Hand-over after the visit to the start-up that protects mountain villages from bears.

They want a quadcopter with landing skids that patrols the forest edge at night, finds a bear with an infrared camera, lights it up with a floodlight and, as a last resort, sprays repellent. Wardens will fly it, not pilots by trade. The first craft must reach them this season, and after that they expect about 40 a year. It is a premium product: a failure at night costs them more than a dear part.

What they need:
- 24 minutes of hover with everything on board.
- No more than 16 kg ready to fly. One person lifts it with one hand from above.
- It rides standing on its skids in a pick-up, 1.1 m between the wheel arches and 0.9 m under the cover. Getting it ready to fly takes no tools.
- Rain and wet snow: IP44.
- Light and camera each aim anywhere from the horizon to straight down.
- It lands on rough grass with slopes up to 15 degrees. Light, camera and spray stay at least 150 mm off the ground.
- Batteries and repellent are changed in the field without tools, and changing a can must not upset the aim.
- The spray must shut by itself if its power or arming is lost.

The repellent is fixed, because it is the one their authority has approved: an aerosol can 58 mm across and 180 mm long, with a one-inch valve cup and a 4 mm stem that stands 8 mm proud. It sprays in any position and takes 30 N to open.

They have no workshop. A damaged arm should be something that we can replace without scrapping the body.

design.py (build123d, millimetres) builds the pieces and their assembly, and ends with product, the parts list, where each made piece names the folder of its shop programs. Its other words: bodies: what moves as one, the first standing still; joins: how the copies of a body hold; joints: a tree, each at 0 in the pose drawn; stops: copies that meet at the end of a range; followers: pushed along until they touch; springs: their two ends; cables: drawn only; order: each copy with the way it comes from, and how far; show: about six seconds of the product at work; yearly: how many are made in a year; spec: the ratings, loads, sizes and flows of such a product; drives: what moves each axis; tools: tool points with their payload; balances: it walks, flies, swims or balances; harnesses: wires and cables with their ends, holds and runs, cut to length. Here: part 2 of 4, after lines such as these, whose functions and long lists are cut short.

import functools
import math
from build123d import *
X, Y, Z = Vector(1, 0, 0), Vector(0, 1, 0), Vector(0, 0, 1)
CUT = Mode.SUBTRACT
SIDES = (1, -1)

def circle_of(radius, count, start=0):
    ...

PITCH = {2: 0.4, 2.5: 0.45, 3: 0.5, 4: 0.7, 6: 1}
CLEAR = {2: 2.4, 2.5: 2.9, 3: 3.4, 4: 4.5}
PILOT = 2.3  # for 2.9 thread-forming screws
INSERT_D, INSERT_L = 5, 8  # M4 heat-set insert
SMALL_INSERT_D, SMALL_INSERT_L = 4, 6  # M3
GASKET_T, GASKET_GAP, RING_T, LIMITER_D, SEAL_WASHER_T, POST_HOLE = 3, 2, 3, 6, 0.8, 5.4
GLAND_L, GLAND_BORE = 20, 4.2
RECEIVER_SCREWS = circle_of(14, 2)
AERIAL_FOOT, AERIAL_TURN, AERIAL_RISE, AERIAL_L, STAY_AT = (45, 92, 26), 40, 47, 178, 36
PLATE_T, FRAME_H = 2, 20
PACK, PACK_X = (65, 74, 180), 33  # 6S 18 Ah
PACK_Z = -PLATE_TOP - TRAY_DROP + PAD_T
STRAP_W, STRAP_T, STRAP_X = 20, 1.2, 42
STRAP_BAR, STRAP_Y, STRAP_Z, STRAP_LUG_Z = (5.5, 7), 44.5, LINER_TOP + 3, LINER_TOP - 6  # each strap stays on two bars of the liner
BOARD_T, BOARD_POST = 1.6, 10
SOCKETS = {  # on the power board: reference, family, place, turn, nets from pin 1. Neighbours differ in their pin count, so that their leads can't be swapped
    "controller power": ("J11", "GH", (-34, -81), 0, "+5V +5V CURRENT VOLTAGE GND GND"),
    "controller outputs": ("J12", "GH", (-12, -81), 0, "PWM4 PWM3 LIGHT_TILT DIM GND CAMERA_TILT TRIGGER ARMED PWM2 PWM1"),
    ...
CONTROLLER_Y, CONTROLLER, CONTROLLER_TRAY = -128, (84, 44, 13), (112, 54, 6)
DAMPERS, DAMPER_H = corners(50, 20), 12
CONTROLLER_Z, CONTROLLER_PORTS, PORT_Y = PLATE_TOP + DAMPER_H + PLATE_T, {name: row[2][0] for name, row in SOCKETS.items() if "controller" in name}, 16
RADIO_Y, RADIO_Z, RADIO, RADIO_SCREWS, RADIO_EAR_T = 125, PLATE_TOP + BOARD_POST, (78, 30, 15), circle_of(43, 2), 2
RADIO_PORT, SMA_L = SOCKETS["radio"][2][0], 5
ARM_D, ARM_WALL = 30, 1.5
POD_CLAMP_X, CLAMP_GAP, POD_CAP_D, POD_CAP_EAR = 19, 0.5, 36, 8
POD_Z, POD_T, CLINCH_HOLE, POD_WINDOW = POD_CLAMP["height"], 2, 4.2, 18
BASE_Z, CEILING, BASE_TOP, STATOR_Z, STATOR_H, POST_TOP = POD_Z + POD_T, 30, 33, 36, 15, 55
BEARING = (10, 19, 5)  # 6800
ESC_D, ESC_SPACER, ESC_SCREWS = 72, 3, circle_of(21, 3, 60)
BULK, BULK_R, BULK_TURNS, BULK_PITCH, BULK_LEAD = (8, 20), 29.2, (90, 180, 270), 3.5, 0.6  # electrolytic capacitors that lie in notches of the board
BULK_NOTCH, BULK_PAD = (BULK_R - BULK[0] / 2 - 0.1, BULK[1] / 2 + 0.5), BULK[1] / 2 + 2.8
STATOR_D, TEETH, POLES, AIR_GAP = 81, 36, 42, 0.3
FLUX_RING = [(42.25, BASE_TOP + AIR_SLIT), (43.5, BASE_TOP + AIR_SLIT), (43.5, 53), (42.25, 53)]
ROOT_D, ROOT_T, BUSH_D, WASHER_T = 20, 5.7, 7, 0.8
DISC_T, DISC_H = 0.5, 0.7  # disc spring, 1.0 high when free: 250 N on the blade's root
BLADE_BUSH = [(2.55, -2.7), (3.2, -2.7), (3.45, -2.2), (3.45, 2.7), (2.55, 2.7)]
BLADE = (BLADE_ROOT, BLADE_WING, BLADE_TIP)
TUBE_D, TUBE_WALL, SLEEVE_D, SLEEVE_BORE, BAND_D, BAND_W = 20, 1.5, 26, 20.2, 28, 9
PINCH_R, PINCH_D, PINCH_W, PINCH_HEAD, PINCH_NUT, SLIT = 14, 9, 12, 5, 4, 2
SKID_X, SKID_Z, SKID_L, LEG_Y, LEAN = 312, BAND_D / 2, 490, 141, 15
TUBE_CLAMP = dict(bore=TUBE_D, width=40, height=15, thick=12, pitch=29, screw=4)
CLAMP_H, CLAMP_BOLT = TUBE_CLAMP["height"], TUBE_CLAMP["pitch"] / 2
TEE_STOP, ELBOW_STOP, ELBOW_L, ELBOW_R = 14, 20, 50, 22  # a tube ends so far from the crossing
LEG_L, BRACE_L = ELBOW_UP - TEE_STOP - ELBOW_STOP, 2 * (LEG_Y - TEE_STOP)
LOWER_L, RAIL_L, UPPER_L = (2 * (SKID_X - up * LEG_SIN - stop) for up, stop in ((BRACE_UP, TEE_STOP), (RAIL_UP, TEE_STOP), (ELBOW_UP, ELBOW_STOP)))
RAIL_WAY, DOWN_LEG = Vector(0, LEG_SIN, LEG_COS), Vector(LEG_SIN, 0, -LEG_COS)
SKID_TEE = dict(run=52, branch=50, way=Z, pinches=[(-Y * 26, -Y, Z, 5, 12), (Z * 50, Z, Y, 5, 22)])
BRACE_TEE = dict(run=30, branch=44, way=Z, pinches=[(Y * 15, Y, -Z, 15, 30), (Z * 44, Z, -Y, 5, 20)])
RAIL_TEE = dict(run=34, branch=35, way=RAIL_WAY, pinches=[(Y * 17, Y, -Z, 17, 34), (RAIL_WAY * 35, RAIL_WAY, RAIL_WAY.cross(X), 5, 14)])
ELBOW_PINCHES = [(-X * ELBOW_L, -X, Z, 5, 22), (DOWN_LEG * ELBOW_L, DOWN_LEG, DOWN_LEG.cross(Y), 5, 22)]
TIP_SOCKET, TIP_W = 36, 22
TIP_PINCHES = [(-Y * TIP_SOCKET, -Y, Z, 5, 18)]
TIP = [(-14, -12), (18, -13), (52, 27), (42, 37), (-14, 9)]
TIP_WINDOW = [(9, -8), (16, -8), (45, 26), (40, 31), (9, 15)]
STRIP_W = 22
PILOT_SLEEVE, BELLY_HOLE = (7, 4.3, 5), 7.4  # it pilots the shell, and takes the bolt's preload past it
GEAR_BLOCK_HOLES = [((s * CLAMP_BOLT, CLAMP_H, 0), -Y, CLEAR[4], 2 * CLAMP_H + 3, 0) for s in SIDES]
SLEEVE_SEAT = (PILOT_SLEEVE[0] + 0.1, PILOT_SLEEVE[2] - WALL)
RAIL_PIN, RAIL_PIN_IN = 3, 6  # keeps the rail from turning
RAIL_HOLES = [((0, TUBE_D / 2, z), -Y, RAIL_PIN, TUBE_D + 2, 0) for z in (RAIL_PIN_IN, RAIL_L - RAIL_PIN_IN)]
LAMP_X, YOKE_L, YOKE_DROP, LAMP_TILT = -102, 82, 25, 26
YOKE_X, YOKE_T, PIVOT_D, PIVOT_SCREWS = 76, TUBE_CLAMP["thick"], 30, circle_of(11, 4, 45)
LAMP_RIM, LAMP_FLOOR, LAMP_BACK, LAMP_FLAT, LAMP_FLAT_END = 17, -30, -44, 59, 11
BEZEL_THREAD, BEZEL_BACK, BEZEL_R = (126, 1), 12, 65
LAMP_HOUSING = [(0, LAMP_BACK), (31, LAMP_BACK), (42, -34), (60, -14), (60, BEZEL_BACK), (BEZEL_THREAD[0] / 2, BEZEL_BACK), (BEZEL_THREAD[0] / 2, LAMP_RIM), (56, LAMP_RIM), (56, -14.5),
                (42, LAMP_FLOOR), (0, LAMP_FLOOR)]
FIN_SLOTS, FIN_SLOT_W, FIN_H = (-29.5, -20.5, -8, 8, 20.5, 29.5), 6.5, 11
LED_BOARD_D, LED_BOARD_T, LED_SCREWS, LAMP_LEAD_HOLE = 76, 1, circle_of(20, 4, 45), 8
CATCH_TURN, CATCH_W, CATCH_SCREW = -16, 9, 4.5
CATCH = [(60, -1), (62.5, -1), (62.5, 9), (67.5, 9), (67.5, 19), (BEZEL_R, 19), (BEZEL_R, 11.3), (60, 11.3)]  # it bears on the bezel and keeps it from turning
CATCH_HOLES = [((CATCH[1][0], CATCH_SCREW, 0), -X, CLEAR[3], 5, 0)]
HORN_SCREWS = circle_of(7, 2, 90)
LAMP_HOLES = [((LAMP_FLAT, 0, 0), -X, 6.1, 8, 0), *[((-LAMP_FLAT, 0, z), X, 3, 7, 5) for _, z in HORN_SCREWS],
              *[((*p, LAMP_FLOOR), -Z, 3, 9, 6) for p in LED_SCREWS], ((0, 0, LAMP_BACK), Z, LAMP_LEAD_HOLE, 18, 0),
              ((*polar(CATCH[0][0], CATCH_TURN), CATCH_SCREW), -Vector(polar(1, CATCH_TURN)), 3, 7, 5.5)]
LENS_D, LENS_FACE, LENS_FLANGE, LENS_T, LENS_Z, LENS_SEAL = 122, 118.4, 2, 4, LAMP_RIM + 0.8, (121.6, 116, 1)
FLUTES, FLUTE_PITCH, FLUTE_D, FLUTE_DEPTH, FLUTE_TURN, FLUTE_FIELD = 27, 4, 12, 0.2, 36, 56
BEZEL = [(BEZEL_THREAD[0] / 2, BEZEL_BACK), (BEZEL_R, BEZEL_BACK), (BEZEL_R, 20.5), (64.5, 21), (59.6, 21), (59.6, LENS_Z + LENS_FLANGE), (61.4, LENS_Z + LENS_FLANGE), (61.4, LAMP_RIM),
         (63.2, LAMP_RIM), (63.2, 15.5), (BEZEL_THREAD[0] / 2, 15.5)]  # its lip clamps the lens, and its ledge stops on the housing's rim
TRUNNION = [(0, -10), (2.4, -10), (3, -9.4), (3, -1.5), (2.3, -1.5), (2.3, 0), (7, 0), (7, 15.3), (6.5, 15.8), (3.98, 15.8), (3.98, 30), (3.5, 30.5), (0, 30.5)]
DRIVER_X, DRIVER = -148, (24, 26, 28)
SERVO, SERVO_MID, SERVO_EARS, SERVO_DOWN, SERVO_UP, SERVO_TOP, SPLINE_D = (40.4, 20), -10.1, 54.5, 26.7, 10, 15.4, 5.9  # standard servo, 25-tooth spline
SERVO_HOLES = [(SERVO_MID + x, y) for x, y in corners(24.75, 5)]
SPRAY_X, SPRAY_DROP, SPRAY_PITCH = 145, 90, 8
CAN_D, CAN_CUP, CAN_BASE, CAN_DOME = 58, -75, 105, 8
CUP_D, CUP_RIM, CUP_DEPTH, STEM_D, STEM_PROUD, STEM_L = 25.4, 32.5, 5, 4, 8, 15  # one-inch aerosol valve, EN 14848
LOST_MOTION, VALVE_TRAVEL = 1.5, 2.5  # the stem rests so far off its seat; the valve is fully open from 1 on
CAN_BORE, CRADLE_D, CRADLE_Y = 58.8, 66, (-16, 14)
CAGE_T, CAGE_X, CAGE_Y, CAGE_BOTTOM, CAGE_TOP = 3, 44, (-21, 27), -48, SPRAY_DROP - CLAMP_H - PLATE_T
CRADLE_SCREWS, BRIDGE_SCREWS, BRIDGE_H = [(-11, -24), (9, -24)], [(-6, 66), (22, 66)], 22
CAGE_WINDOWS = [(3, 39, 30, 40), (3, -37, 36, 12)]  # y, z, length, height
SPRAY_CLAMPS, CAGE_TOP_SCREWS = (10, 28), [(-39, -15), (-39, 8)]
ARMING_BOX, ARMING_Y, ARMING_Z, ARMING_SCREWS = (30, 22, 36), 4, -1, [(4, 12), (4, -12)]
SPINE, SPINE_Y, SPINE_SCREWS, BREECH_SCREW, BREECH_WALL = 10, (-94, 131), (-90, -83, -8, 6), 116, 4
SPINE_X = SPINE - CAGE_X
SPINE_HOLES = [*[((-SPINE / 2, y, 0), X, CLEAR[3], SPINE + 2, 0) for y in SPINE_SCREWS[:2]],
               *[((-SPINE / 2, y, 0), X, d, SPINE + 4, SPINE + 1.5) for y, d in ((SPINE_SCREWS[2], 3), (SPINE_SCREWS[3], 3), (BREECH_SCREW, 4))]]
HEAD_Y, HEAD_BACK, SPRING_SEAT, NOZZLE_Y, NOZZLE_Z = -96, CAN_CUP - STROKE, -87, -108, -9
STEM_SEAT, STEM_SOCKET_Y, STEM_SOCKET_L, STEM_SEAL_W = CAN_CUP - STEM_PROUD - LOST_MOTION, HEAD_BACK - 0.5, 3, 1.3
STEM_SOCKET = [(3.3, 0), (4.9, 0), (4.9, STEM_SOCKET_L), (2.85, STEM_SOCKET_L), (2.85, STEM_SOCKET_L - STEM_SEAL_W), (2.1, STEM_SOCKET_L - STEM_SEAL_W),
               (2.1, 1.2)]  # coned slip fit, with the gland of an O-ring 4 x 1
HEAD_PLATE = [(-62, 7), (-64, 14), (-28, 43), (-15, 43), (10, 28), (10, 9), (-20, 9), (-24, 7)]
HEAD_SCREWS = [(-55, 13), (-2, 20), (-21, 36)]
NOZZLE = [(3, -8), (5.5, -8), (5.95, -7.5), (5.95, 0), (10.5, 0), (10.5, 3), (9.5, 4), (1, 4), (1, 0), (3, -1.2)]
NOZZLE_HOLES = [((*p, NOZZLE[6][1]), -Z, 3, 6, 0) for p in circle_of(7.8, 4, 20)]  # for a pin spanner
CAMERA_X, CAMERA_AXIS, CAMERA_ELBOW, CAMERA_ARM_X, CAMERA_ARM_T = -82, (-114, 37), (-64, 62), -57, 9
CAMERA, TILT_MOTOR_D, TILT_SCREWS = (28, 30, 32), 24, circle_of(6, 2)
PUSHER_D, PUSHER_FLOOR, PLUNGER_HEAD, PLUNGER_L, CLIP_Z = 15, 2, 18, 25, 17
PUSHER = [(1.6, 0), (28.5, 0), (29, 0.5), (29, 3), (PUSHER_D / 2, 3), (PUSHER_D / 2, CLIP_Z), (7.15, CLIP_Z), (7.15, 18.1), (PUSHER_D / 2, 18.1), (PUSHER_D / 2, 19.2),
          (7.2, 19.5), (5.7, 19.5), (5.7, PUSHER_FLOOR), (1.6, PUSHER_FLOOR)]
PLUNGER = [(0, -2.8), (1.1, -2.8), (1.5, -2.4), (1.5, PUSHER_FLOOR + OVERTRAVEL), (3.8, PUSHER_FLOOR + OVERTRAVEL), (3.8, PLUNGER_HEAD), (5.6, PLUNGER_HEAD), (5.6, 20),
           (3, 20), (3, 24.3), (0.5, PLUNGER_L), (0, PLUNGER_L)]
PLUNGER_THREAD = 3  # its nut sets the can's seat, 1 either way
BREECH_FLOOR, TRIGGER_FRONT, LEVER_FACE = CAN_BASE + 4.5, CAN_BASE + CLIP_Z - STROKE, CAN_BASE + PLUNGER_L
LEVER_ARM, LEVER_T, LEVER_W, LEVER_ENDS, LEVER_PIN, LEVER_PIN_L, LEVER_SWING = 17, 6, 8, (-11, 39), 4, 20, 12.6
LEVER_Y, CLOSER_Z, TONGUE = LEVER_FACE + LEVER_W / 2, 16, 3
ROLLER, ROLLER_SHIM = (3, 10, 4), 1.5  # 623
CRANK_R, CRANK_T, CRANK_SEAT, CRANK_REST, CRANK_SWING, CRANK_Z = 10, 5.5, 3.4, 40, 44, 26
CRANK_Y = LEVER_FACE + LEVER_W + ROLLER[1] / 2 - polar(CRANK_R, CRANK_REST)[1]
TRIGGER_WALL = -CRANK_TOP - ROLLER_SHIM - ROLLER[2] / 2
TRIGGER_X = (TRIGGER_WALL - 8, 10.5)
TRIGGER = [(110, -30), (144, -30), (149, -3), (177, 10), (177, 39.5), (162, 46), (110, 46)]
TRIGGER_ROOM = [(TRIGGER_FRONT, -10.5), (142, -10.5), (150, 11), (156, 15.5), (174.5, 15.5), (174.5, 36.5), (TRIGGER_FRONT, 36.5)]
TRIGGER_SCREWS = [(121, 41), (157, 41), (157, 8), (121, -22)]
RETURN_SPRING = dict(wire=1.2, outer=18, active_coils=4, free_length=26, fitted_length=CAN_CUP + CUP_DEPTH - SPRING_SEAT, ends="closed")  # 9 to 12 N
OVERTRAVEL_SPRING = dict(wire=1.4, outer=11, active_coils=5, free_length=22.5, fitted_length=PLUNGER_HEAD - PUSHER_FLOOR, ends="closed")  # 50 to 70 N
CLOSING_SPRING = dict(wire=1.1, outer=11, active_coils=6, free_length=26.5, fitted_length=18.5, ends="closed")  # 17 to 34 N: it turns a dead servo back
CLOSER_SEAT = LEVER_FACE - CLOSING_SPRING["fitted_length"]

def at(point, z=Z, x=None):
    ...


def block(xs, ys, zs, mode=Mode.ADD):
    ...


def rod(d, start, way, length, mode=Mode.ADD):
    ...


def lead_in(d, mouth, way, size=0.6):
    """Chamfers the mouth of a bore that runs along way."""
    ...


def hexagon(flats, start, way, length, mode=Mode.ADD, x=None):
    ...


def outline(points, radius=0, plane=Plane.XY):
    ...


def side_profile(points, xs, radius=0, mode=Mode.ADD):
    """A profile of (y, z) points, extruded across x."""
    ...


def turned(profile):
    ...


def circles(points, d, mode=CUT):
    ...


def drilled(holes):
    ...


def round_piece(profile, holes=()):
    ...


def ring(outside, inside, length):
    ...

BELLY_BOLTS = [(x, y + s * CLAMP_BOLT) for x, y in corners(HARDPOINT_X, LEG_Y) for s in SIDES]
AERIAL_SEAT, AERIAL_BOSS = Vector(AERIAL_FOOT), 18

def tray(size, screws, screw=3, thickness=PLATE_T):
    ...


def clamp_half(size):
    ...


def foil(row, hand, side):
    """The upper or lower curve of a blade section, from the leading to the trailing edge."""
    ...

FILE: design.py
def blade(hand):
    with BuildPart() as piece:
        for rows in BLADE:
            loft([Face(Wire([foil(row, hand, side) for side in SIDES])) for row in rows])
        Cylinder(ROOT_D / 2, ROOT_T)
        Hole(BUSH_D / 2)
    return piece.part


def make_blade_ccw():
    return blade(1)


def make_blade_cw():
    return blade(-1)


def make_blade_bush():
    return round_piece(BLADE_BUSH)


# ---------------------------------------------------------------- Landing gear
def gear_tube(length):
    return ring(TUBE_D, TUBE_D - 2 * TUBE_WALL, length)


def make_leg():
    return gear_tube(LEG_L)


def make_skid():
    return gear_tube(SKID_L)


def make_side_brace():
    return gear_tube(BRACE_L)


def make_lower_cross_tube():
    return gear_tube(LOWER_L)


def make_upper_cross_tube():
    return gear_tube(UPPER_L)


def make_payload_rail():
    with BuildPart() as rail:
        add(gear_tube(RAIL_L))
        drilled(RAIL_HOLES)
    return rail.part


def pinch_screw(pinch):
    """The middle of a pinch's lug, and the way to the screw's head."""
    mouth, way, side, back, _ = pinch
    return mouth - way * back + side * PINCH_R, way.cross(side)


def pinch_lugs(pinches):
    for pinch in pinches:
        mouth, way, _, back, _ = pinch
        middle, across = pinch_screw(pinch)
        rod(BAND_D, mouth - way * (back + BAND_W / 2), way, BAND_W)
        rod(PINCH_D - 0.2, middle - across * PINCH_W / 2, across, PINCH_W)


def pinch_cuts(pinches):
    for pinch in pinches:
        mouth, way, side, _, slit = pinch
        middle, across = pinch_screw(pinch)
        lead_in(SLEEVE_BORE, mouth, -way)
        rod(CLEAR[3], middle - across * PINCH_W, across, 2 * PINCH_W, CUT)
        rod(6, middle + across * PINCH_HEAD, across, PINCH_W, CUT)
        hexagon(5.7, middle - across * PINCH_NUT, -across, PINCH_W, CUT, way)
        with Locations(at(mouth, way, side)):
            block((0, PINCH_R + PINCH_D), (-SLIT / 2, SLIT / 2), (-slit, 0), CUT)


def tee(run, branch, way, pinches):
    with BuildPart() as piece:
        rod(SLEEVE_D, -Y * run / 2, Y, run)
        rod(SLEEVE_D - 0.6, (0, 0, 0), way, branch)
        pinch_lugs(pinches)
        rod(SLEEVE_BORE, -Y * run, Y, 2 * run, CUT)
        rod(SLEEVE_BORE, way * TEE_STOP, way, branch, CUT)
        lead_in(SLEEVE_BORE, -pinches[0][0], pinches[0][1])
        pinch_cuts(pinches)
    return piece.part


def make_skid_tee():
    return tee(**SKID_TEE)


def make_brace_tee():
    return tee(**BRACE_TEE)


def make_rail_tee():
    with BuildPart() as piece:
        add(tee(**RAIL_TEE))
        rod(CLEAR[RAIL_PIN], RAIL_WAY * (TEE_STOP + RAIL_PIN_IN) - X * BAND_D, X, 2 * BAND_D, CUT)
    return piece.part


def make_elbow():
    ways = (-X, DOWN_LEG)
    with BuildPart() as elbow:
        with BuildLine():
            path = FilletPolyline(ways[0] * ELBOW_L, (0, 0, 0), ways[1] * ELBOW_L, radius=ELBOW_R)
        with BuildSketch(Plane(ways[0] * ELBOW_L, z_dir=X)):
            Circle(SLEEVE_D / 2)
        sweep(path=path)
        with BuildSketch(Plane.XZ):  # gusset
            with BuildLine():
                web = ThreePointArc((-42, -11), (-17, -21), (-1, -42))
                Polyline(web @ 1, (-4, -6), web @ 0)
            make_face()
        extrude(amount=3, both=True)
        pinch_lugs(ELBOW_PINCHES)
        for way in ways:
            rod(SLEEVE_BORE, way * ELBOW_STOP, way, ELBOW_L, CUT)
        pinch_cuts(ELBOW_PINCHES)
    return elbow.part


def make_skid_tip():
    with BuildPart() as tip:
        rod(SLEEVE_D, -Y * TIP_SOCKET, Y, TIP_SOCKET + 7)
        fillet(tip.edges().sort_by(Axis.Y)[-1], 5)
        side_profile(TIP, (-TIP_W / 2, TIP_W / 2), 5)
        side_profile(TIP_WINDOW, (-TIP_W, TIP_W), 1.5, CUT)
        pinch_lugs(TIP_PINCHES)
        rod(SLEEVE_BORE, (0, 0, 0), -Y, TIP_SOCKET, CUT)
        pinch_cuts(TIP_PINCHES)
    return tip.part


def make_tube_clamp():
    return clamp_half(TUBE_CLAMP)


def make_gear_block():
    """Bonded on an upper cross tube in the frame's drill jig."""
    with BuildPart() as piece:
        with BuildSketch():
            RectangleRounded(TUBE_CLAMP["width"], 2 * CLAMP_H, 1.5)
            Circle(SLEEVE_BORE / 2, mode=CUT)
        extrude(amount=TUBE_CLAMP["thick"] / 2, both=True)
        lead_in(SLEEVE_BORE, (0, 0, TUBE_CLAMP["thick"] / 2), -Z, 0.5)
        drilled(GEAR_BLOCK_HOLES)
        for mouth, way, *_ in GEAR_BLOCK_HOLES:
            rod(SLEEVE_SEAT[0], mouth, way, SLEEVE_SEAT[1], CUT)
    return piece.part


def make_belly_strip():
    return tray((STRIP_W, 2 * LEG_Y + TUBE_CLAMP["width"] + 4, 5), [(0, y) for x, y in BELLY_BOLTS if x > 0], 4)


# ---------------------------------------------------------------- Floodlight
def make_lamp_housing():
    with BuildPart() as housing:
        turned(LAMP_HOUSING)
        for side in SIDES:
            block((side * LAMP_FLAT, side * LENS_D), (-20, 20), (LAMP_BACK, LAMP_FLAT_END), CUT)
        for y in FIN_SLOTS:
            block((-LENS_D, LENS_D), (y - FIN_SLOT_W / 2, y + FIN_SLOT_W / 2), (LAMP_BACK, LAMP_BACK + FIN_H), CUT)
        drilled(LAMP_HOLES)
    return housing.part


FLUTE_ENDS = [(round(math.sqrt(FLUTE_FIELD ** 2 - y * y)), y) for y in ((k - FLUTES // 2) * FLUTE_PITCH for k in range(FLUTES))]


def make_lamp_lens():
    with BuildPart() as lens:
        rod(LENS_D, (0, 0, 0), Z, LENS_FLANGE)
        rod(LENS_FACE, (0, 0, 0), Z, LENS_T)
        for x, y in FLUTE_ENDS:
            middle = (0, y, LENS_T - FLUTE_DEPTH + FLUTE_D / 2)
            with BuildSketch(Plane(middle)):
                SlotCenterToCenter(2 * x, FLUTE_D)
                split(bisect_by=Plane.XZ)
            revolve(axis=Axis(middle, X), mode=CUT)
    return lens.part


def make_lens_gasket():
    return ring(*LENS_SEAL)


def make_lamp_bezel():
    return round_piece(BEZEL)


def make_lamp_trunnion():
    return round_piece(TRUNNION)


def make_bezel_catch():
    with BuildPart() as catch:
        with BuildSketch():
            add(outline(CATCH, 1.05))
        extrude(amount=CATCH_W / 2, both=True)
        drilled(CATCH_HOLES)
    return catch.part


def disc(d, thickness, screws, screw_hole, bore=0):
    with BuildPart() as piece:
        with BuildSketch():
            Circle(d / 2)
            circles(screws, screw_hole)
            if bore:
                Circle(bore / 2, mode=CUT)
        extrude(amount=thickness)
    return piece.part


def make_led_board():
    return disc(LED_BOARD_D, LED_BOARD_T, LED_SCREWS, 3.2)


def make_pivot_ring():
    return disc(PIVOT_D, PLATE_T, PIVOT_SCREWS, CLEAR[3], 13)


def yoke_arm(width):
    """From the tilt axis along x to the rail, where it is one half of a clamp."""
    end, half = YOKE_L - CLAMP_GAP, TUBE_CLAMP["width"] / 2
    with BuildPart() as arm:
        with BuildSketch():
            add(outline([(0, -width / 2), (end - 26, -width / 2), (end - 16, -half), (end, -half), (end, half), (end - 16, half), (end - 26, width / 2), (0, width / 2)], 1.5))
            Circle(PIVOT_D / 2)
            circles([(YOKE_L, 0)], TUBE_D)
            with Locations((end - 26, 0)):
                SlotOverall(18, 8, mode=CUT)
        extrude(amount=-YOKE_T)
        for side in SIDES:
            insert_hole((end, side * CLAMP_BOLT, -YOKE_T / 2), -X)
    return arm.part


def insert_hole(mouth, way):
    rod(INSERT_D, mouth, way, INSERT_L + 3, CUT)


def servo_window(depth):
    block((SERVO_MID - SERVO[0] / 2 - 0.3, SERVO_MID + SERVO[0] / 2 + 0.3), (-SERVO[1] / 2 - 0.3, SERVO[1] / 2 + 0.3), (-depth, 0), CUT)
    for reach, half in ((3, 3.2), (5.5, 2.4)):  # notch for the lead and its grommet
        block((SERVO_MID - SERVO[0] / 2 - reach, SERVO_MID), (-half, half), (-depth, 0), CUT)
    for point in SERVO_HOLES:
        rod(PILOT, (*point, 0), -Z, depth, CUT)


def make_servo_arm():
    with BuildPart() as arm:
        add(yoke_arm(27))
        with BuildSketch():
            RectangleRounded(38, 27, 4)
        extrude(amount=-YOKE_T)
        with Locations(Rot(0, 0, 180)):
            servo_window(YOKE_T)
    return arm.part


def make_pivot_arm():
    with BuildPart() as arm:
        add(yoke_arm(18))
        rod(10.2, (0, 0, 0), -Z, YOKE_T, CUT)  # two flanged bushes 8 x 10 x 6, bonded
        rod(15.4, (0, 0, -YOKE_T), Z, 1, CUT)
        for point in PIVOT_SCREWS:
            rod(PILOT, (*point, -YOKE_T), Z, 9, CUT)
    return arm.part


# ---------------------------------------------------------------- Spray unit and camera mount
def make_cage_side():
    with BuildPart() as plate:
        with BuildSketch():
            with Locations((sum(CAGE_Y) / 2, (CAGE_BOTTOM + CAGE_TOP) / 2)):
                RectangleRounded(CAGE_Y[1] - CAGE_Y[0], CAGE_TOP - CAGE_BOTTOM, 4)
            for y, z, length, height in CAGE_WINDOWS:
                with Locations((y, z)):
                    RectangleRounded(length, height, 3.5, mode=CUT)
            circles([*CRADLE_SCREWS, *BRIDGE_SCREWS, *ARMING_SCREWS, *[(y, 0) for y in SPINE_SCREWS[2:4]]], CLEAR[3])
        extrude(amount=CAGE_T)
    return plate.part


def make_cage_top():
    left, right = -CAGE_X - CAGE_T, SPRAY_CLAMPS[0] - 7
    with BuildPart() as plate:
        with BuildSketch():
            with Locations(((left + right) / 2, sum(CAGE_Y) / 2)):
                RectangleRounded(right - left, CAGE_Y[1] - CAGE_Y[0], 3)
            with Locations(*[(x, y) for x in (-26, -8) for y in (-13, 19)]):
                SlotOverall(14, 5, mode=CUT)
            circles(CAGE_TOP_SCREWS, CLEAR[3])
        extrude(amount=PLATE_T)
    return plate.part


def make_cage_bridge():
    """Joins the side plates; its two ears are halves of the rail's clamps."""
    floor, half, reach = CAGE_TOP - BRIDGE_H, TUBE_CLAMP["thick"] / 2, TUBE_CLAMP["width"] / 2
    with BuildPart() as bridge:
        block((-CAGE_X, CAGE_X), CAGE_Y, (floor, CAGE_TOP))
        fillet(bridge.edges().filter_by(Axis.X).group_by(Axis.Z)[0], 4)
        block((10 - CAGE_X, 1), (CAGE_Y[0] + 2.5, CAGE_Y[1] - 2.5), (floor + 2.5, CAGE_TOP), CUT)
        block((0, CAGE_X - 3), (CAGE_Y[0] + 2.5, CAGE_Y[1] - 2.5), (floor + 2.5, floor + 11), CUT)
        for x in SPRAY_CLAMPS:
            block((x - half - 0.3, x + half + 0.3), (CAGE_Y[0], CLAMP_GAP), (SPRAY_DROP - reach - 0.5, CAGE_TOP), CUT)
            side_profile([(CLAMP_GAP, CAGE_TOP - 6), (CAGE_Y[1] - 1, CAGE_TOP - 6), (CLAMP_H, SPRAY_DROP + reach), (CLAMP_GAP, SPRAY_DROP + reach)], (x - half, x + half), 1)
            for side in SIDES:
                insert_hole((x, CLAMP_GAP, SPRAY_DROP + side * CLAMP_BOLT), Y)
        rod(TUBE_D, (-CAGE_X, 0, SPRAY_DROP), X, 2 * CAGE_X, CUT)
        for side in SIDES:
            for point in BRIDGE_SCREWS:
                rod(PILOT, (side * CAGE_X, *point), -X * side, 8.5, CUT)
        for point in CAGE_TOP_SCREWS:
            rod(PILOT, (*point, CAGE_TOP), -Z, 8.5, CUT)
    return bridge.part


def make_cradle():
    length = CRADLE_Y[1] - CRADLE_Y[0]
    with BuildPart() as cradle:
        with BuildSketch(Plane.XZ.offset(-CRADLE_Y[1])):
            Circle(CRADLE_D / 2)
            add(outline([(-CAGE_X, 8), (-CAGE_X, -30), (-20, -38), (20, -38), (CAGE_X, -30), (CAGE_X, -18), (20, -18), (-20, 8)], 2))
            Circle(CAN_BORE / 2, mode=CUT)
        extrude(amount=length)
        for y, way in zip(CRADLE_Y, (Y, -Y)):
            lead_in(CAN_BORE, (0, y, 0), way, 1)
        with Locations(Rot(0, -25, 0)):
            block((CRADLE_D / 2 - 0.6, CRADLE_D / 2), CRADLE_Y, (-0.4, 0.4), CUT)  # the band's seam
        block((-CAGE_X, SPINE_X), CRADLE_Y, (-SPINE / 2 - 0.1, SPINE / 2 + 0.1), CUT)
        for side in SIDES:
            for point in CRADLE_SCREWS:
                rod(PILOT, (side * CAGE_X, *point), -X * side, 9, CUT)
    return cradle.part


def make_spine():
    """Takes the trigger's force from the head back to the trigger housing"""
    with BuildPart() as spine:
        block((-SPINE / 2, SPINE / 2), SPINE_Y, (-SPINE / 2, SPINE / 2))
        drilled(SPINE_HOLES)
    return spine.part


def make_spray_head():
    post = CAMERA_ARM_X + CAMERA_ARM_T
    with BuildPart() as head:
        with BuildSketch(Plane.XZ.offset(-HEAD_BACK)):
            add(outline([(SPINE_X, -30), (-4, -30), (13, -16), (13, 14), (SPINE_X, 14)], 6))
        extrude(amount=HEAD_BACK - HEAD_Y)
        with BuildSketch(Plane.XZ.offset(-HEAD_Y)):
            add(outline(HEAD_PLATE, 3))
        extrude(amount=-10)
        with BuildSketch(Plane.YZ.offset(post)):  # camera post
            add(outline([(HEAD_Y + 1, 8), (HEAD_BACK, 8), (CAMERA_ELBOW[0] + 8, CAMERA_ELBOW[1] - 3), (CAMERA_ELBOW[0] - 7, CAMERA_ELBOW[1] + 3), (HEAD_Y + 1, 22)]))
            circles([CAMERA_ELBOW], 20, Mode.ADD)
            circles([CAMERA_ELBOW], CLEAR[4])
        extrude(amount=CAMERA_ARM_T, dir=X)
        rod(32, (0, NOZZLE_Y, NOZZLE_Z), Y, HEAD_Y - NOZZLE_Y)
        rod(38, (0, HEAD_BACK, 0), -Y, 11)  # the valve cup's stop
        block((-CAGE_X, SPINE_X), (HEAD_Y, HEAD_BACK), (-7.5, 7.5))
        block((-CAGE_X, SPINE_X), (SPINE_Y[0], HEAD_BACK), (-SPINE / 2 - 0.1, SPINE / 2 + 0.1), CUT)  # the spine's end stops on this shoulder
        rod(12, (0, NOZZLE_Y, NOZZLE_Z), Y, 11, CUT)
        rod(20, (0, HEAD_BACK, 0), -Y, HEAD_BACK - SPRING_SEAT, CUT)
        rod(RETURN_SPRING["outer"] - 2 * RETURN_SPRING["wire"], (0, SPRING_SEAT, 0), Y, 1.5)  # keeps the spring by its end coil
        rod(14.5, (0, SPRING_SEAT, 0), Y, STEM_SOCKET_Y - SPRING_SEAT)
        rod(10, (0, STEM_SOCKET_Y, 0), -Y, STEM_SOCKET_L, CUT)
        rod(STEM_D + 0.5, (0, STEM_SEAT, 0), Y, STEM_SOCKET_Y - STEM_SEAT, CUT)
        rod(2.5, (0, STEM_SEAT, 0), -Y, STEM_SEAT - HEAD_Y, CUT)  # passage from the stem to the nozzle
        rod(3, (0, SPRING_SEAT - 7.8, 0.5), Vector(0, -2, -3), 8, CUT)
        for x, z in HEAD_SCREWS:
            rod(PILOT, (x, HEAD_Y, z), Y, 8.5, CUT)
        for y in SPINE_SCREWS[:2]:
            rod(SMALL_INSERT_D, (SPINE_X, y, 0), X, SMALL_INSERT_L + 2, CUT)
    return head.part


def make_head_plate():
    with BuildPart() as plate:
        with BuildSketch():
            add(outline(HEAD_PLATE, 3))
            circles(HEAD_SCREWS, CLEAR[3])
        extrude(amount=PLATE_T)
    return plate.part


def make_stem_socket():
    return round_piece(STEM_SOCKET)


def make_nozzle():
    return round_piece(NOZZLE, NOZZLE_HOLES)


def make_camera_arm():
    reach = math.dist(CAMERA_AXIS, CAMERA_ELBOW)
    with BuildPart() as arm:
        with BuildSketch():
            SlotCenterPoint((reach / 2, 0), (reach, 0), 20)
            Circle(TILT_MOTOR_D / 2)
            circles(TILT_SCREWS, CLEAR[2])
            circles([(reach, 0)], CLEAR[4])
        extrude(amount=CAMERA_ARM_T)
        with BuildSketch(Plane.XY.offset(CAMERA_ARM_T)):
            SlotCenterPoint((reach / 2 + 2, 0), (reach - 14, 0), 12)
            circles(TILT_SCREWS, 4.4, Mode.ADD)
        extrude(amount=-4, mode=CUT)
    return arm.part


TRIGGER_SERVO = at((TRIGGER_WALL, CRANK_Y, CRANK_Z), X, -Y)

def make_trigger_housing():
    """The breech: it slides onto the spine up to a shoulder, and comes off to load a can from behind."""
    front, slot, half = CAN_BASE - 10, (-LEVER_T / 2 - 0.3, LEVER_T / 2 + 0.3), SPINE / 2 + 0.15
    mouth = 2 * BREECH_SCREW - SPINE_Y[1]
    with BuildPart() as housing:
        side_profile(TRIGGER, TRIGGER_X, 4)
        rod(CRADLE_D, (0, front, 0), Y, BREECH_FLOOR + 3 - front)
        block((-CAGE_X - BREECH_WALL, TRIGGER_WALL), (mouth, SPINE_Y[1] + 3), (-half - 3, half + 3))
        block((-CAGE_X, 2 * half - CAGE_X), (mouth, SPINE_Y[1]), (-half, half), CUT)
        with BuildSketch(Plane((half - CAGE_X, mouth, 0), x_dir=X, z_dir=Y)):
            Rectangle(2 * half + 1.6, 2 * half + 1.6)
        extrude(amount=2, taper=30, mode=CUT)
        rod(4.3, (-CAGE_X - BREECH_WALL, BREECH_SCREW, 0), X, 17, CUT)
        rod(CAN_BORE, (0, front, 0), Y, BREECH_FLOOR - front, CUT)
        lead_in(CAN_BORE, (0, front, 0), Y, 1.5)
        rod(PUSHER_D + 0.4, (0, BREECH_FLOOR, 0), Y, TRIGGER_FRONT - BREECH_FLOOR, CUT)
        rod(CLOSING_SPRING["outer"] + 1, (0, CLOSER_SEAT, CLOSER_Z), Y, TRIGGER_FRONT - CLOSER_SEAT, CUT)
        side_profile(TRIGGER_ROOM, (TRIGGER_WALL, CRADLE_D), 1, CUT)
        block(slot, (LEVER_FACE - 2.5, LEVER_Y), (-LEVER_ARM - 5, 0), CUT)  # the lever never leaves its slot
        block(slot, (LEVER_FACE, LEVER_FACE + LEVER_W + TONGUE + 0.5), (-CRADLE_D, 0), CUT)  # its tail stops on the front wall
        rod(LEVER_PIN + 0.1, (TRIGGER_X[1], LEVER_Y, -LEVER_ARM), -X, LEVER_PIN_L, CUT)  # the cover shuts the pin in
        with Locations(TRIGGER_SERVO):
            servo_window(TRIGGER_WALL - TRIGGER_X[0])
        for point in TRIGGER_SCREWS:
            rod(PILOT, (TRIGGER_X[1], *point), -X, 9, CUT)
    return housing.part


def make_trigger_cover():
    with BuildPart() as cover:
        with BuildSketch():
            add(outline([(BREECH_FLOOR + 3.5, TRIGGER[0][1]), *TRIGGER[1:-1], (BREECH_FLOOR + 3.5, TRIGGER[-1][1])], 3))
            circles(TRIGGER_SCREWS, CLEAR[3])
        extrude(amount=PLATE_T)
    return cover.part


def make_trigger_lever():
    """Pivot at the origin, the plunger half way to the roller: 2 to 1. The tongue keeps the closing spring."""
    half, tongue = LEVER_W / 2, LEVER_ARM + CLOSER_Z
    with BuildPart() as lever:
        with BuildSketch() as shape:
            with Locations((0, sum(LEVER_ENDS) / 2)):
                Rectangle(LEVER_W, LEVER_ENDS[1] - LEVER_ENDS[0])
            with Locations((-half, tongue)):
                Rectangle(2 * TONGUE, 3.4)
            fillet(shape.vertices(), 1.3)
            Circle(LEVER_PIN / 2 + 0.025, mode=CUT)
        extrude(amount=LEVER_T / 2, both=True)
    return lever.part


def make_pusher():
    """Bears on the rim of the can's base"""
    return round_piece(PUSHER)


def make_plunger():
    return round_piece(PLUNGER)


def coil_spring(wire, outer, fitted_length, **_):
    return ring(outer, outer - 2 * wire, fitted_length)


def make_return_spring():
    return coil_spring(**RETURN_SPRING)


def make_overtravel_spring():
    return coil_spring(**OVERTRAVEL_SPRING)


def make_closing_spring():
    return coil_spring(**CLOSING_SPRING)


# ---------------------------------------------------------------- Bought parts
HEADS = {("ISO4762", 2): (3.8, 2, 1.5), ("ISO4762", 2.5): (4.5, 2.5, 2), ("ISO4762", 3): (5.5, 3, 2.5), ("ISO4762", 4): (7, 4, 3),
         ("ISO7380", 3): (5.7, 1.65, 2), ("ISO7380", 4): (7.6, 2.2, 2.5), ("TAPPING", 2.9): (5.5, 2.4, 2)}  # across, high, key


def make_screw(standard, d, length):
    across, high, key = HEADS[standard, d]
    with BuildPart() as screw:
        rod(across, (0, 0, 0), Z, high)
        fillet(screw.edges().sort_by(Axis.Z)[-1], high * (0.1 if standard == "ISO4762" else 0.75))
        rod(d, (0, 0, 0), -Z, length)
        hexagon(key, (0, 0, high), -Z, high / 2, CUT)
    return screw.part


def make_hex_part(flats, d, length):
    with BuildPart() as piece:
        hexagon(flats, (0, 0, 0), Z, length, x=X)
        rod(d, (0, 0, 0), Z, length, CUT)
    return piece.part


def make_nut_m3():
    return make_hex_part(5.5, 3, 2.4)


def make_collar_bolt():
    with BuildPart() as bolt:
        hexagon(5.5, (0, 0, 0), Z, 2, x=X)
        rod(3, (0, 0, 0), -Z, 12)
    return bolt.part


def make_rail_pin():
    return ring(RAIL_PIN, 1.8, SLEEVE_D)


def make_pilot_sleeve():
    return ring(*PILOT_SLEEVE)


def make_nut_m6():
    return make_hex_part(10, 6, 5.2)


def make_frame_spacer():
    return make_hex_part(5.5, 3, 2 * FRAME_H)


def make_board_standoff():
    return make_hex_part(5.5, 3, BOARD_POST)


def make_locknut_m12():
    return make_hex_part(15, 12, 4)


def make_switch_nut():
    return make_hex_part(26, 22, 4)


def make_aerial_nut():
    return make_hex_part(8, 6.35, 2)


def make_insert():
    return ring(INSERT_D, 4, -INSERT_L)


def make_small_insert():
    return ring(SMALL_INSERT_D, 3, -SMALL_INSERT_L)


def make_deck_limiter():
    return ring(LIMITER_D, 3.2, GASKET_GAP)


def make_sealing_washer():
    return ring(7, 3.2, SEAL_WASHER_T)


def make_bearing_outer_ring():
    return ring(BEARING[1], 13.3, BEARING[2])


def make_bearing_inner_ring():
    return ring(12.9, BEARING[0], BEARING[2])


def make_shim():
    return ring(13, 10.1, 1)


def make_retainer_washer():
    return ring(12, 4.3, 1)


def make_board_spacer():
    return ring(5, 2.7, ESC_SPACER)


def make_blade_washer():
    return ring(18, 5.3, WASHER_T)


def make_lever_pin():
    return round_piece([(0, 0), (LEVER_PIN / 2, 0), (LEVER_PIN / 2, LEVER_PIN_L), (0, LEVER_PIN_L)])


def make_clinch_nut():
    return round_piece([(1.5, -0.9), (CLINCH_HOLE / 2, -0.9), (CLINCH_HOLE / 2, 0), (3.15, 0), (3.15, 1.5), (1.5, 1.5)])


def make_lock_nut_m4():
    with BuildPart() as nut:
        hexagon(7, (0, 0, 0), Z, 3.2, x=X)
        rod(6.6, (0, 0, 0), Z, 5)
        rod(4, (0, 0, 0), Z, 5, CUT)
    return nut.part


def make_disc_spring():
    return round_piece([(2.6, DISC_H - DISC_T), (7.5, 0), (7.5, DISC_T), (2.6, DISC_H)])


def make_phase_grommet():
    return round_piece([(1.3, -3), (2, -3), (2, 0), (3, 0), (3, 0.8), (1, 0.8), (1, -2)])


def make_blade_bolt():
    with BuildPart() as bolt:
        turned([(0, -8), (2, -8), (2, -2), (1.5, -2), (1.5, 0), (2.49, 0), (2.49, 10), (4.5, 10), (4.5, 13.5), (4, 14), (0, 14)])
        hexagon(2.5, (0, 0, 14), -Z, 2, CUT)
    return bolt.part


def make_thumb_screw():
    with BuildPart() as screw:
        turned([(0, -16), (2, -16), (2, 0), (4, 0), (4, 6), (8, 6), (8, 9.5), (0, 9.5)])
        with BuildSketch(Plane.XY.offset(6)):
            circles(circle_of(8.3, 18), 1.6, Mode.ADD)
        extrude(amount=4, mode=CUT)
    return screw.part


def o_ring(inside, cord):
    with BuildPart() as seal:
        Torus((inside + cord) / 2, cord / 2)
    return seal.part


def make_o_ring():
    return o_ring(ARM_D, 1.5)


def make_stem_seal():
    return o_ring(STEM_D, 1)


def make_gland():
    with BuildPart() as gland:
        turned([(0, -8), (6, -8), (6, 15), (7, 15), (7, 17), (4.5, GLAND_L), (0, GLAND_L)])
        hexagon(15, (0, 0, 0), Z, 3.5)
        hexagon(15, (0, 0, 6), Z, 9)
        rod(GLAND_BORE, (0, 0, GLAND_L), -Z, 10, CUT)
        rod(7.5, (0, 0, -8), Z, 20, CUT)
    return gland.part


def make_vent():
    return round_piece([(3.5, -8), (6, -8), (6, 0), (16, 0), (16, 1), (13, 2.5), (0, 2.5), (0, 1), (3.5, 1)])


def make_switch():
    return round_piece([(0, -22), (9, -22), (9, -12), (11, -12), (11, 0), (18.5, 0), (18.5, 4), (15, 6), (14, 16), (11.5, 19), (8, 19), (8, 12), (0, 12)])


def make_switch_button():
    with BuildPart() as button:
        with BuildSketch(Plane.XY.offset(19.2)):
            SlotOverall(27, 19, rotation=90)
        extrude(amount=4.5)
        fillet(button.edges().group_by(Axis.Z)[-1], 2.5)
        rod(15.8, (0, 0, 15), Z, 5)
    return button.part


def make_satellite_receiver():
    with BuildPart() as receiver:
        with BuildSketch(Plane.XZ):
            with BuildLine():
                crown = Spline((34, 5), (35.5, 10), (32, 16), (18, 20.5), (2.8, 22))
                Polyline(crown @ 1, (2.5, 46), (1.5, 48), (0, 48), (0, 0), (29, 0), (29, 5), crown @ 0)
            make_face()
        revolve(axis=Axis.Z)
        for point in RECEIVER_SCREWS:
            rod(3, (*point, 0), Z, 7, CUT)
    return receiver.part


def make_aerial():
    return round_piece([(0, -AERIAL_BOSS - 6), (3.175, -AERIAL_BOSS - 6), (3.175, 0), (6.5, 0), (6.5, 48), (5.5, 52), (5.5, 128), (3, 140), (2.8, AERIAL_L - 1), (2, AERIAL_L), (0, AERIAL_L)])


def case(size, radius, holes=()):
    with BuildPart() as unit:
        Box(*size, align=(Align.CENTER, Align.CENTER, Align.MIN))
        fillet(unit.edges().filter_by(Axis.Z), radius)
        chamfer(unit.edges().group_by(Axis.Z)[-1], 0.8)
        for point in holes:
            rod(3, (*point, 0), Z, 7, CUT)
    return unit.part


def make_battery():
    return case(PACK, 5)


def gh_port(name, x, y, top):
    half = 0.625 * len(SOCKETS[name][4].split()) + 0.8  # JST GH
    block((x - half, x + half), (y - 2.2, y + 2.2), (top - 3.2, top), CUT)


def make_flight_controller():
    with BuildPart() as unit:
        add(case(CONTROLLER, 4))
        with Locations((16, -6, CONTROLLER[2])):
            add(case((38, 28, 16), 2))  # damped inertial units
        for name, x in CONTROLLER_PORTS.items():
            gh_port(name, x, PORT_Y, CONTROLLER[2])
    return unit.part


def make_radio():
    with BuildPart() as unit:
        add(case(RADIO, 3))
        with BuildSketch():
            SlotCenterPoint((0, 0), RADIO_SCREWS[0], 9)
            circles(RADIO_SCREWS, 3.2)
        extrude(amount=RADIO_EAR_T)
        gh_port("radio", RADIO_PORT, 0, RADIO[2])
        rod(6.35, (-RADIO_PORT, 0, RADIO[2]), Z, SMA_L)
    return unit.part


ARMING_TAPS = [(y - ARMING_Y, z - ARMING_Z) for y, z in ARMING_SCREWS]


def make_arming_switch():
    return case((*ARMING_BOX[1:], ARMING_BOX[0]), 4, ARMING_TAPS)


def make_battery_strap():
    top, half = PACK_Z + PACK[2], PACK[1] / 2
    inside = [(STRAP_Y - STRAP_T, STRAP_Z + STRAP_BAR[1]), (half, top)]
    outside = [(half + STRAP_T, top + STRAP_T), (STRAP_Y, STRAP_Z + STRAP_BAR[1])]
    with BuildPart() as strap:
        with BuildSketch(Plane.YZ):
            add(outline([*inside, (0, top), (0, top + STRAP_T), *outside][::-1]))
            with Locations((STRAP_Y + STRAP_BAR[0] / 2, STRAP_Z + STRAP_BAR[1] / 2)):
                RectangleRounded(STRAP_BAR[0] + 2 * STRAP_T, STRAP_BAR[1] + 2 * STRAP_T, STRAP_T)
                Rectangle(*STRAP_BAR, mode=CUT)
            mirror(about=Plane.YZ)
        extrude(amount=STRAP_W / 2, both=True)
    return strap.part


def make_damper():
    return round_piece([(1.5, 0), (5, 0), (5, 2), (4, 6), (5, 10), (5, DAMPER_H), (1.5, DAMPER_H), (1.5, 7), (0, 7), (0, 5), (1.5, 5)])


def make_bulk_capacitor():
    with BuildPart() as capacitor:
        rod(BULK[0], (0, -BULK[1] / 2, 0), Y, BULK[1])
        fillet(capacitor.edges().filter_by(GeomType.CIRCLE), 0.6)
        for side in SIDES:
            rod(BULK_LEAD, (side * BULK_PITCH / 2, 0, 0), Y, BULK_PAD + 1.2)
    return capacitor.part


def make_stator_core():
    with BuildPart() as core:
        with BuildSketch():
            Circle(STATOR_D / 2)
            Circle(STATOR_D / 2 - 1.2, mode=CUT)
            with PolarLocations(STATOR_D / 2, TEETH, 180 / TEETH):
                Rectangle(4, 1.8, mode=CUT)
            with PolarLocations(33, TEETH):
                Rectangle(13.6, 2.2)
            Circle(28)
            Circle(25, mode=CUT)
            with PolarLocations(20, 6):
                Rectangle(12, 3)
            Circle(15.5)
            Circle(13.03, mode=CUT)
        extrude(amount=STATOR_H)
    return core.part


def make_stator_winding():
    with BuildPart() as coil:
        with BuildSketch(Plane.YZ.offset(29)):
            with Locations((0, STATOR_H / 2)):
                RectangleRounded(4.8, STATOR_H + 3.6, 1.5)
                Rectangle(2.24, STATOR_H + 0.04, mode=CUT)
        extrude(amount=9.8)
    with BuildPart() as winding:
        turned([(28.2, -1.5), (29.4, -1.5), (29.4, -0.4), (28.2, -0.4)])  # links from coil to coil
        with PolarLocations(0, TEETH):
            add(coil.part)
    return winding.part


def make_magnet_ring():
    inside = STATOR_D / 2 + AIR_GAP
    with BuildPart() as magnets:
        with BuildSketch():
            Circle(FLUX_RING[0][0] - 0.05)
            Circle(inside, mode=CUT)
            with PolarLocations(inside, POLES):
                Rectangle(2.2, 1, mode=CUT)
        extrude(amount=STATOR_H)
    return magnets.part


def make_servo():
    with BuildPart() as servo:
        with BuildSketch(Plane((SERVO_MID, 0, -SERVO_DOWN))):
            RectangleRounded(*SERVO, 1)
        extrude(amount=SERVO_DOWN + SERVO_UP)
        with BuildSketch():
            with Locations((SERVO_MID, 0)):
                RectangleRounded(SERVO_EARS, SERVO[1], 1.6)
            circles(SERVO_HOLES, 3.2)  # eyelets
        extrude(amount=2.5)
        rod(13, (0, 0, SERVO_UP), Z, 1.6)
        rod(SPLINE_D + 0.1, (0, 0, SERVO_UP - 2), Z, 4, CUT)
    return servo.part


def make_servo_output():
    return round_piece([(0, SERVO_UP - 2), (SPLINE_D / 2, SERVO_UP - 2), (SPLINE_D / 2, SERVO_TOP), (1.5, SERVO_TOP), (1.5, SERVO_UP), (0, SERVO_UP)])


def make_servo_horn():
    with BuildPart() as horn:
        turned([(1.6, 0), (10, 0), (10, 2.5), (4, 2.5), (4, 5), (SPLINE_D / 2, 5), (SPLINE_D / 2, 1.6), (1.6, 1.6)])
        for point in HORN_SCREWS:
            rod(3.2, (*point, 0), Z, 2.5, CUT)
    return horn.part


def make_lamp_bush():
    return round_piece([(4.02, -5), (5, -5), (5, 0), (7.5, 0), (7.5, 1), (4.02, 1)])


def make_collimator():
    return round_piece([(2.8, 0), (3.8, 0), (5.6, 3.5), (6.5, 7), (6.5, 8), (0, 8), (0, 3.2), (2.8, 3.2)])


def make_lamp_grommet():
    return round_piece([(1.7, -8), (LAMP_LEAD_HOLE / 2, -8), (LAMP_LEAD_HOLE / 2, 0), (4.7, 0), (3.2, 3), (1.7, 3)])


def make_lamp_driver():
    with BuildPart() as driver:
        add(case(DRIVER, 2))
        with BuildSketch():
            RectangleRounded(TUBE_CLAMP["thick"], TUBE_CLAMP["width"], 3)
        extrude(amount=6)
        with BuildSketch(Plane.XY.offset(7)):  # cooling grooves
            with GridLocations(DRIVER[0], 5, 2, 4):
                Rectangle(4, 2.4)
            with GridLocations(5, DRIVER[1], 4, 2):
                Rectangle(2.4, 4)
        extrude(amount=DRIVER[2], mode=CUT)
        for side in SIDES:
            rod(4, (0, side * CLAMP_BOLT, 0), Z, 6.5, CUT)
    return driver.part


TILT_STATOR_T, TILT_ROTOR_T = 5, CAMERA_ARM_X - CAMERA_X - CAMERA[0] / 2 - 5


def make_tilt_stator():
    with BuildPart() as stator:
        turned([(0, 0), (TILT_MOTOR_D / 2, 0), (TILT_MOTOR_D / 2, TILT_STATOR_T - 0.3), (9, TILT_STATOR_T - 0.3), (9, TILT_STATOR_T + 3), (0, TILT_STATOR_T + 3)])
        for point in TILT_SCREWS:
            rod(2, (*point, 0), Z, 4.5, CUT)
    return stator.part


def make_tilt_rotor():
    return round_piece([(9.05, 0), (TILT_MOTOR_D / 2, 0), (TILT_MOTOR_D / 2, TILT_ROTOR_T), (3, TILT_ROTOR_T), (3, TILT_ROTOR_T + 5), (0, TILT_ROTOR_T + 5), (0, 3.05), (9.05, 3.05)])


def make_camera():
    with BuildPart() as camera:
        Box(*CAMERA)
        fillet(camera.edges().filter_by(Axis.Y), 4)
        chamfer(camera.faces().sort_by(Axis.Y)[0].edges(), 1)
        rod(14, (0, -CAMERA[1] / 2, 0), -Y, 4)
        rod(11, (0, -CAMERA[1] / 2 - 2, 0), -Y, 2, CUT)
        rod(6, (CAMERA[0] / 2, 0, 0), -X, 6.5, CUT)
    return camera.part


def make_camera_lens():
    return round_piece([(0, 0), (5.5, 0), (5.5, 2), (3, 2.7), (0, 3)])


def make_spray_can():
    radius, rim, well, length = CAN_D / 2, CUP_RIM / 2, CUP_D / 2 - 0.4, CAN_BASE - CAN_CUP
    bore, bottom = STEM_D / 2 + 0.05, STEM_L - STEM_PROUD + VALVE_TRAVEL
    with BuildPart() as can:
        with BuildSketch(Plane.XZ):
            with BuildLine():
                shoulder = TangentArc((radius, 26), (rim - 1, 4), tangent=(0, -1))
                dome = TangentArc((0, length - CAN_DOME), (radius - 5, length), tangent=(1, 0))
                Polyline(shoulder @ 1, (rim, 3), (rim, 1), (rim - 1, 0), (well, 0), (well, CUP_DEPTH), (5, CUP_DEPTH), (5, 0), (bore, 0), (bore, bottom), (0, bottom), dome @ 0)
                Polyline(dome @ 1, (radius - 3, length), (radius, length - 3), shoulder @ 0)
            make_face()
        revolve(axis=Axis.Z)
    return can.part


def make_valve_stem():
    return ring(STEM_D, 2, STEM_L)


def make_trigger_crank():
    with BuildPart() as crank:
        with BuildSketch():
            Circle(5.5)
            SlotCenterPoint((CRANK_R / 2, 0), (CRANK_R, 0), 7)
        extrude(amount=-CRANK_T)
        rod(SPLINE_D, (0, 0, -CRANK_T), Z, CRANK_SEAT, CUT)
        rod(3.2, (0, 0, 0), -Z, CRANK_T, CUT)
        rod(3, (CRANK_R, 0, 0), -Z, CRANK_T, CUT)
    return crank.part


def make_roller_outer_ring():
    return ring(ROLLER[1], 5.6, ROLLER[2])


def make_roller_inner_ring():
    return ring(5.2, ROLLER[0], ROLLER[2])


def make_roller_shim():
    return ring(5, 3.1, ROLLER_SHIM)


def make_circlip():
    with BuildPart() as clip:
        with BuildSketch():
            Circle(9.2)
            circles([(-9.2, s * 2.6) for s in SIDES], 3.8, Mode.ADD)
            circles([(-9.3, s * 2.6) for s in SIDES], 1.7)
            Circle(PUSHER[6][0], mode=CUT)
            Rectangle(12, 1.6, align=(Align.MAX, Align.CENTER), mode=CUT)
        extrude(amount=1)
    return clip.part


# ---------------------------------------------------------------- Pieces
def made(material, finish, **more):
    return dict(material=material, finish=finish, **more)


def bought(name, material, finish, grams, threads=(), **more):
    return dict(bought=name, material=material, finish=finish, grams=grams, **({"threads": list(threads)} if threads else {}), **more)


def thread(male, d, start, end, pitch=None, point=(0, 0)):
    return {"male": male, "d": d, "pitch": pitch or PITCH[d], "from": [*point, start], "to": [*point, end]}


def spacer(length, grams):
    return bought(f"hexagon standoff M3 x {length}, female both ends", "aluminium", "aluminium", grams, [thread(False, 3, 0, length)])


BLACK_ANODISED = "#141416 anodised"
GLOSS = made("ASA", "#08080a paint")
NYLON = made("PA12", "#161618 plastic")
CARBON = made("phenolic laminate", "#262628 plastic")
ANODISED = made("aluminium 6061-T6", BLACK_ANODISED)
SHEET = made("aluminium 5052-H32", BLACK_ANODISED)
FOAM = made("foam", "black rubber")
BOARD = made("FR4", "green plastic")
BLADE_NYLON = made("PA6-GF30", "#323235 plastic")
MADE = {
    **dict.fromkeys(["Upper shell", "Lower shell", "Deck"], GLOSS),
    **dict.fromkeys(["Seam strip", "Hood", "Battery liner", "Collar lever", "Skid tee", "Brace tee", "Rail tee", "Elbow", "Skid tip", "Servo arm", "Pivot arm",
                     "Cage bridge", "Cradle", "Spray head", "Camera arm", "Trigger housing", "Lead saddle"], NYLON),
    **dict.fromkeys(["Lower plate", "Upper plate", "Shear web", "Well web", "Battery tray", "Controller tray", "Belly strip", "Cage top", "Head plate", "Trigger cover", "Pivot ring",
                     "Arm tube", "Leg", "Skid", "Side brace", "Lower cross tube", "Upper cross tube", "Payload rail"], CARBON),
    **dict.fromkeys(["Arm socket", "Arm guide", "Hardpoint", "Collar", "Pod clamp", "Pod cap", "Motor base", "Motor bell", "Hub", "Tube clamp", "Gear block", "Deck post", "Spine",
                     "Trigger lever"], ANODISED),
    **dict.fromkeys(["Deck ring", "Hatch ring", "Pod plate", "Hub plate", "Cage side"], SHEET),
    **dict.fromkeys(["Deck gasket", "Hood gasket", "Receiver gasket", "Pod gasket", "Battery pad"], FOAM),
    **dict.fromkeys(["Power board", "Speed controller"], BOARD),
    **dict.fromkeys(["Blade CW", "Blade CCW"], BLADE_NYLON),
    "LED board": made("FR4", "white plastic"),
    "Thermal pad": made("silicone", "grey rubber"),  # soft, ceramic-filled gap pad
    "Lens gasket": made("silicone", "white rubber"),
    "Bearing spacer": made("stainless steel 303", "stainless steel"),
    **dict.fromkeys(["Tube plug", "Tube cap", "Stem socket"], made("PA6", "black plastic")),
    "Pusher": made("acetal (POM)", "black plastic"),
    "Plunger": made("stainless steel 303", "stainless steel", threads=[thread(True, 3, PLUNGER[0][1], PLUNGER_THREAD)]),
    **dict.fromkeys(["Return spring", "Overtravel spring", "Closing spring"], made("stainless steel 304", "stainless steel")),
    "Nozzle": made("PA6", "#d9c93c plastic"),
    "Flux ring": made("mild steel S235", "black paint"),
    "Motor shaft": made("stainless steel 303", "stainless steel"),
    "Blade bush": made("brass C360", "brass"),
    "Lamp trunnion": made("stainless steel 303", "stainless steel", threads=[thread(True, 6, 0, -10)]),
    "Lamp housing": {**ANODISED, "threads": [thread(True, BEZEL_THREAD[0], LAMP_RIM, BEZEL_BACK, BEZEL_THREAD[1])]},
    "Lamp bezel": made("aluminium 6061-T6", "aluminium", threads=[thread(False, BEZEL_THREAD[0], BEZEL_BACK, BEZEL[-1][1], BEZEL_THREAD[1])]),
    "Bezel catch": made("aluminium 6061-T6", "aluminium"),
    "Lamp lens": made("acrylic", "#e4e6ee plastic"),
}
BIG_SERVO = "digital servo 40 x 20, metal gears, 6 V, 180 deg, 2 N m"
MOTOR_KIT = "frameless outrunner motor kit 8115, potted winding, 36 teeth 42 poles, 85 rpm/V, 44 V 390 W"
TILT_MOTOR = "flat servo motor 24 x 11 with driver and encoder, 5 V, 0.1 N m"
INFRARED = "infrared camera 640 x 512, 5 V 1 W, analogue video"
AEROSOL = "bear repellent aerosol 58 x 180, any-position valve with its own spring"
SWITCH = "sealed latching push switch 22 mm, 60 V 1 A, IP67"
SCREWS = {"Cap screw M2x8": ("ISO4762", 2, 8), "Cap screw M2.5x8": ("ISO4762", 2.5, 8), "Cap screw M3x12": ("ISO4762", 3, 12), "Cap screw M3x30": ("ISO4762", 3, 30),
          "Cap screw M4x22": ("ISO4762", 4, 22), "Cap screw M4x35": ("ISO4762", 4, 35), "Cap screw M4x40": ("ISO4762", 4, 40), "Cap screw M4x25": ("ISO4762", 4, 25),
          "Button screw M3x6": ("ISO7380", 3, 6), "Button screw M3x8": ("ISO7380", 3, 8), "Button screw M3x10": ("ISO7380", 3, 10), "Button screw M3x22": ("ISO7380", 3, 22),
          "Button screw M3x16": ("ISO7380", 3, 16), "Button screw M4x8": ("ISO7380", 4, 8),
          "Tapping screw 9.5": ("TAPPING", 2.9, 9.5)}
BOUGHT = {
    **{name: {"bought": f"{standard} {'M' * (standard != 'TAPPING')}{d}x{length}", "material": "stainless steel 304", "finish": "stainless steel"} for name, (standard, d, length) in SCREWS.items()},
    "Nut M3": {"bought": "ISO4032 M3", "material": "stainless steel 304"},
    "Lock nut M4": {"bought": "ISO10511 M4", "material": "stainless steel 304"},
    "Collar bolt": {"bought": "ISO4017 M3x12", "material": "stainless steel 304"},
    "Rail pin": bought("coiled spring pin 3 x 26", "stainless spring steel 301", "blackened steel", 0.9),
    "Pilot sleeve": bought("spacer sleeve 4.3 x 7 x 5", "stainless steel 304", "stainless steel", 0.9),
    "Nut M6": {"bought": "ISO4032 M6", "material": "stainless steel 304"},
    "Clinch nut": {"bought": "CLINCH M3"},
    "Insert": {"bought": f"INSERT M4x{INSERT_L}"},
    "Small insert": {"bought": f"INSERT M3x{SMALL_INSERT_L}"},
    "O ring": {"bought": "ORING 30x1.5"},
    "Stem seal": {"bought": "ORING 4x1", "material": "rubber FKM"},
    "Lever pin": {"bought": "ISO2338 4x20"},
    "Bearing outer ring": {"bought": "BEARING 6800"},
    "Bearing inner ring": {"bought": "BEARING 6800"},
    "Roller outer ring": {"bought": "BEARING 623"},
    "Roller inner ring": {"bought": "BEARING 623"},
    "Roller shim": bought("spacer sleeve 3.1 x 5 x 1.5", "stainless steel 304", "stainless steel", 0.15),
    "Circlip": bought("circlip DIN 471, 15 x 1", "stainless spring steel 301", "stainless steel", 0.7),
    "Trigger crank": bought("servo horn with one arm, 25 teeth, M3 hole at 10", "aluminium", BLACK_ANODISED, 2, [thread(False, 3, 0, -CRANK_T, point=(CRANK_R, 0))]),
    "Shim": bought("shim ring 10 x 13 x 1", "steel", "steel", 0.4),
    "Retainer washer": bought("large washer ISO 7093 M4, 4.3 x 12 x 1", "stainless steel 304", "stainless steel", 0.8),
    "Board spacer": bought("spacer sleeve 2.7 x 5 x 3", "PA6", "white plastic", 0.1),
    "Frame spacer": spacer(2 * FRAME_H, 2.2),
    "Board standoff": spacer(BOARD_POST, 0.6),
    "Blade bolt": bought("shoulder screw 5 x 10, M4, 12.9", "alloy steel 12.9", "blackened steel", 4, [thread(True, 4, -2, -8)]),
    "Blade washer": bought("PTFE washer 5.3 x 18 x 0.8", "PTFE", "white plastic", 0.4),
    "Disc spring": bought("disc spring 15 x 5.2 x 0.5, free height 1.0", "stainless spring steel 301", "stainless steel", 0.6),
    "Deck limiter": bought("spacer sleeve 3.2 x 6 x 2", "PA6", "black plastic", 0.05),
    "Sealing washer": bought("sealing washer 3.2 x 7 x 0.8", "PA6", "black plastic", 0.03),
    "Phase grommet": bought("wire grommet 4 x 2", "rubber EPDM", "black rubber", 0.05),
    "Thumb screw": bought("knurled thumb screw M4 x 16, with collar, head 16 x 9.5", "aluminium", BLACK_ANODISED, 3, [thread(True, 4, 0, -16)]),
    "Gland": bought("cable gland M12 x 1.5, for 3 to 6.5 mm", "PA6", "black plastic", 4, [thread(True, 12, 0, -8, 1.5)]),
    "Vent": bought("membrane vent M12 x 1.5, IP67", "PA6", "white plastic", 3, [thread(True, 12, 0, -8, 1.5)]),
    "Locknut M12": bought("gland locknut M12 x 1.5", "PA6", "black plastic", 1, [thread(False, 12, 0, 4, 1.5)]),
    "Switch": bought(SWITCH, "PA6", "#e0301e plastic", 18, [thread(True, 22, 0, -12, 1)]),
    "Switch button": bought(SWITCH, "PA6", "white plastic", 2),
    "Switch nut": bought("panel nut M22 x 1", "PA6", "black plastic", 1, [thread(False, 22, 0, 4, 1)]),
    "Satellite receiver": bought("satellite receiver with compass, CAN, 5 V 1 W", "ASA", "#2a2a2e plastic", 52, [thread(False, 3, 0, 7, point=p) for p in RECEIVER_SCREWS]),
    "Aerial": bought("rod antenna 2.4 GHz on an SMA bulkhead", "TPU", "black plastic", 20, [thread(True, 6.35, -AERIAL_BOSS + 2, -AERIAL_BOSS - 6, 0.706)]),
    "Aerial nut": bought("SMA nut 1/4-36", "brass", "brass", 0.5, [thread(False, 6.35, 0, 2, 0.706)]),
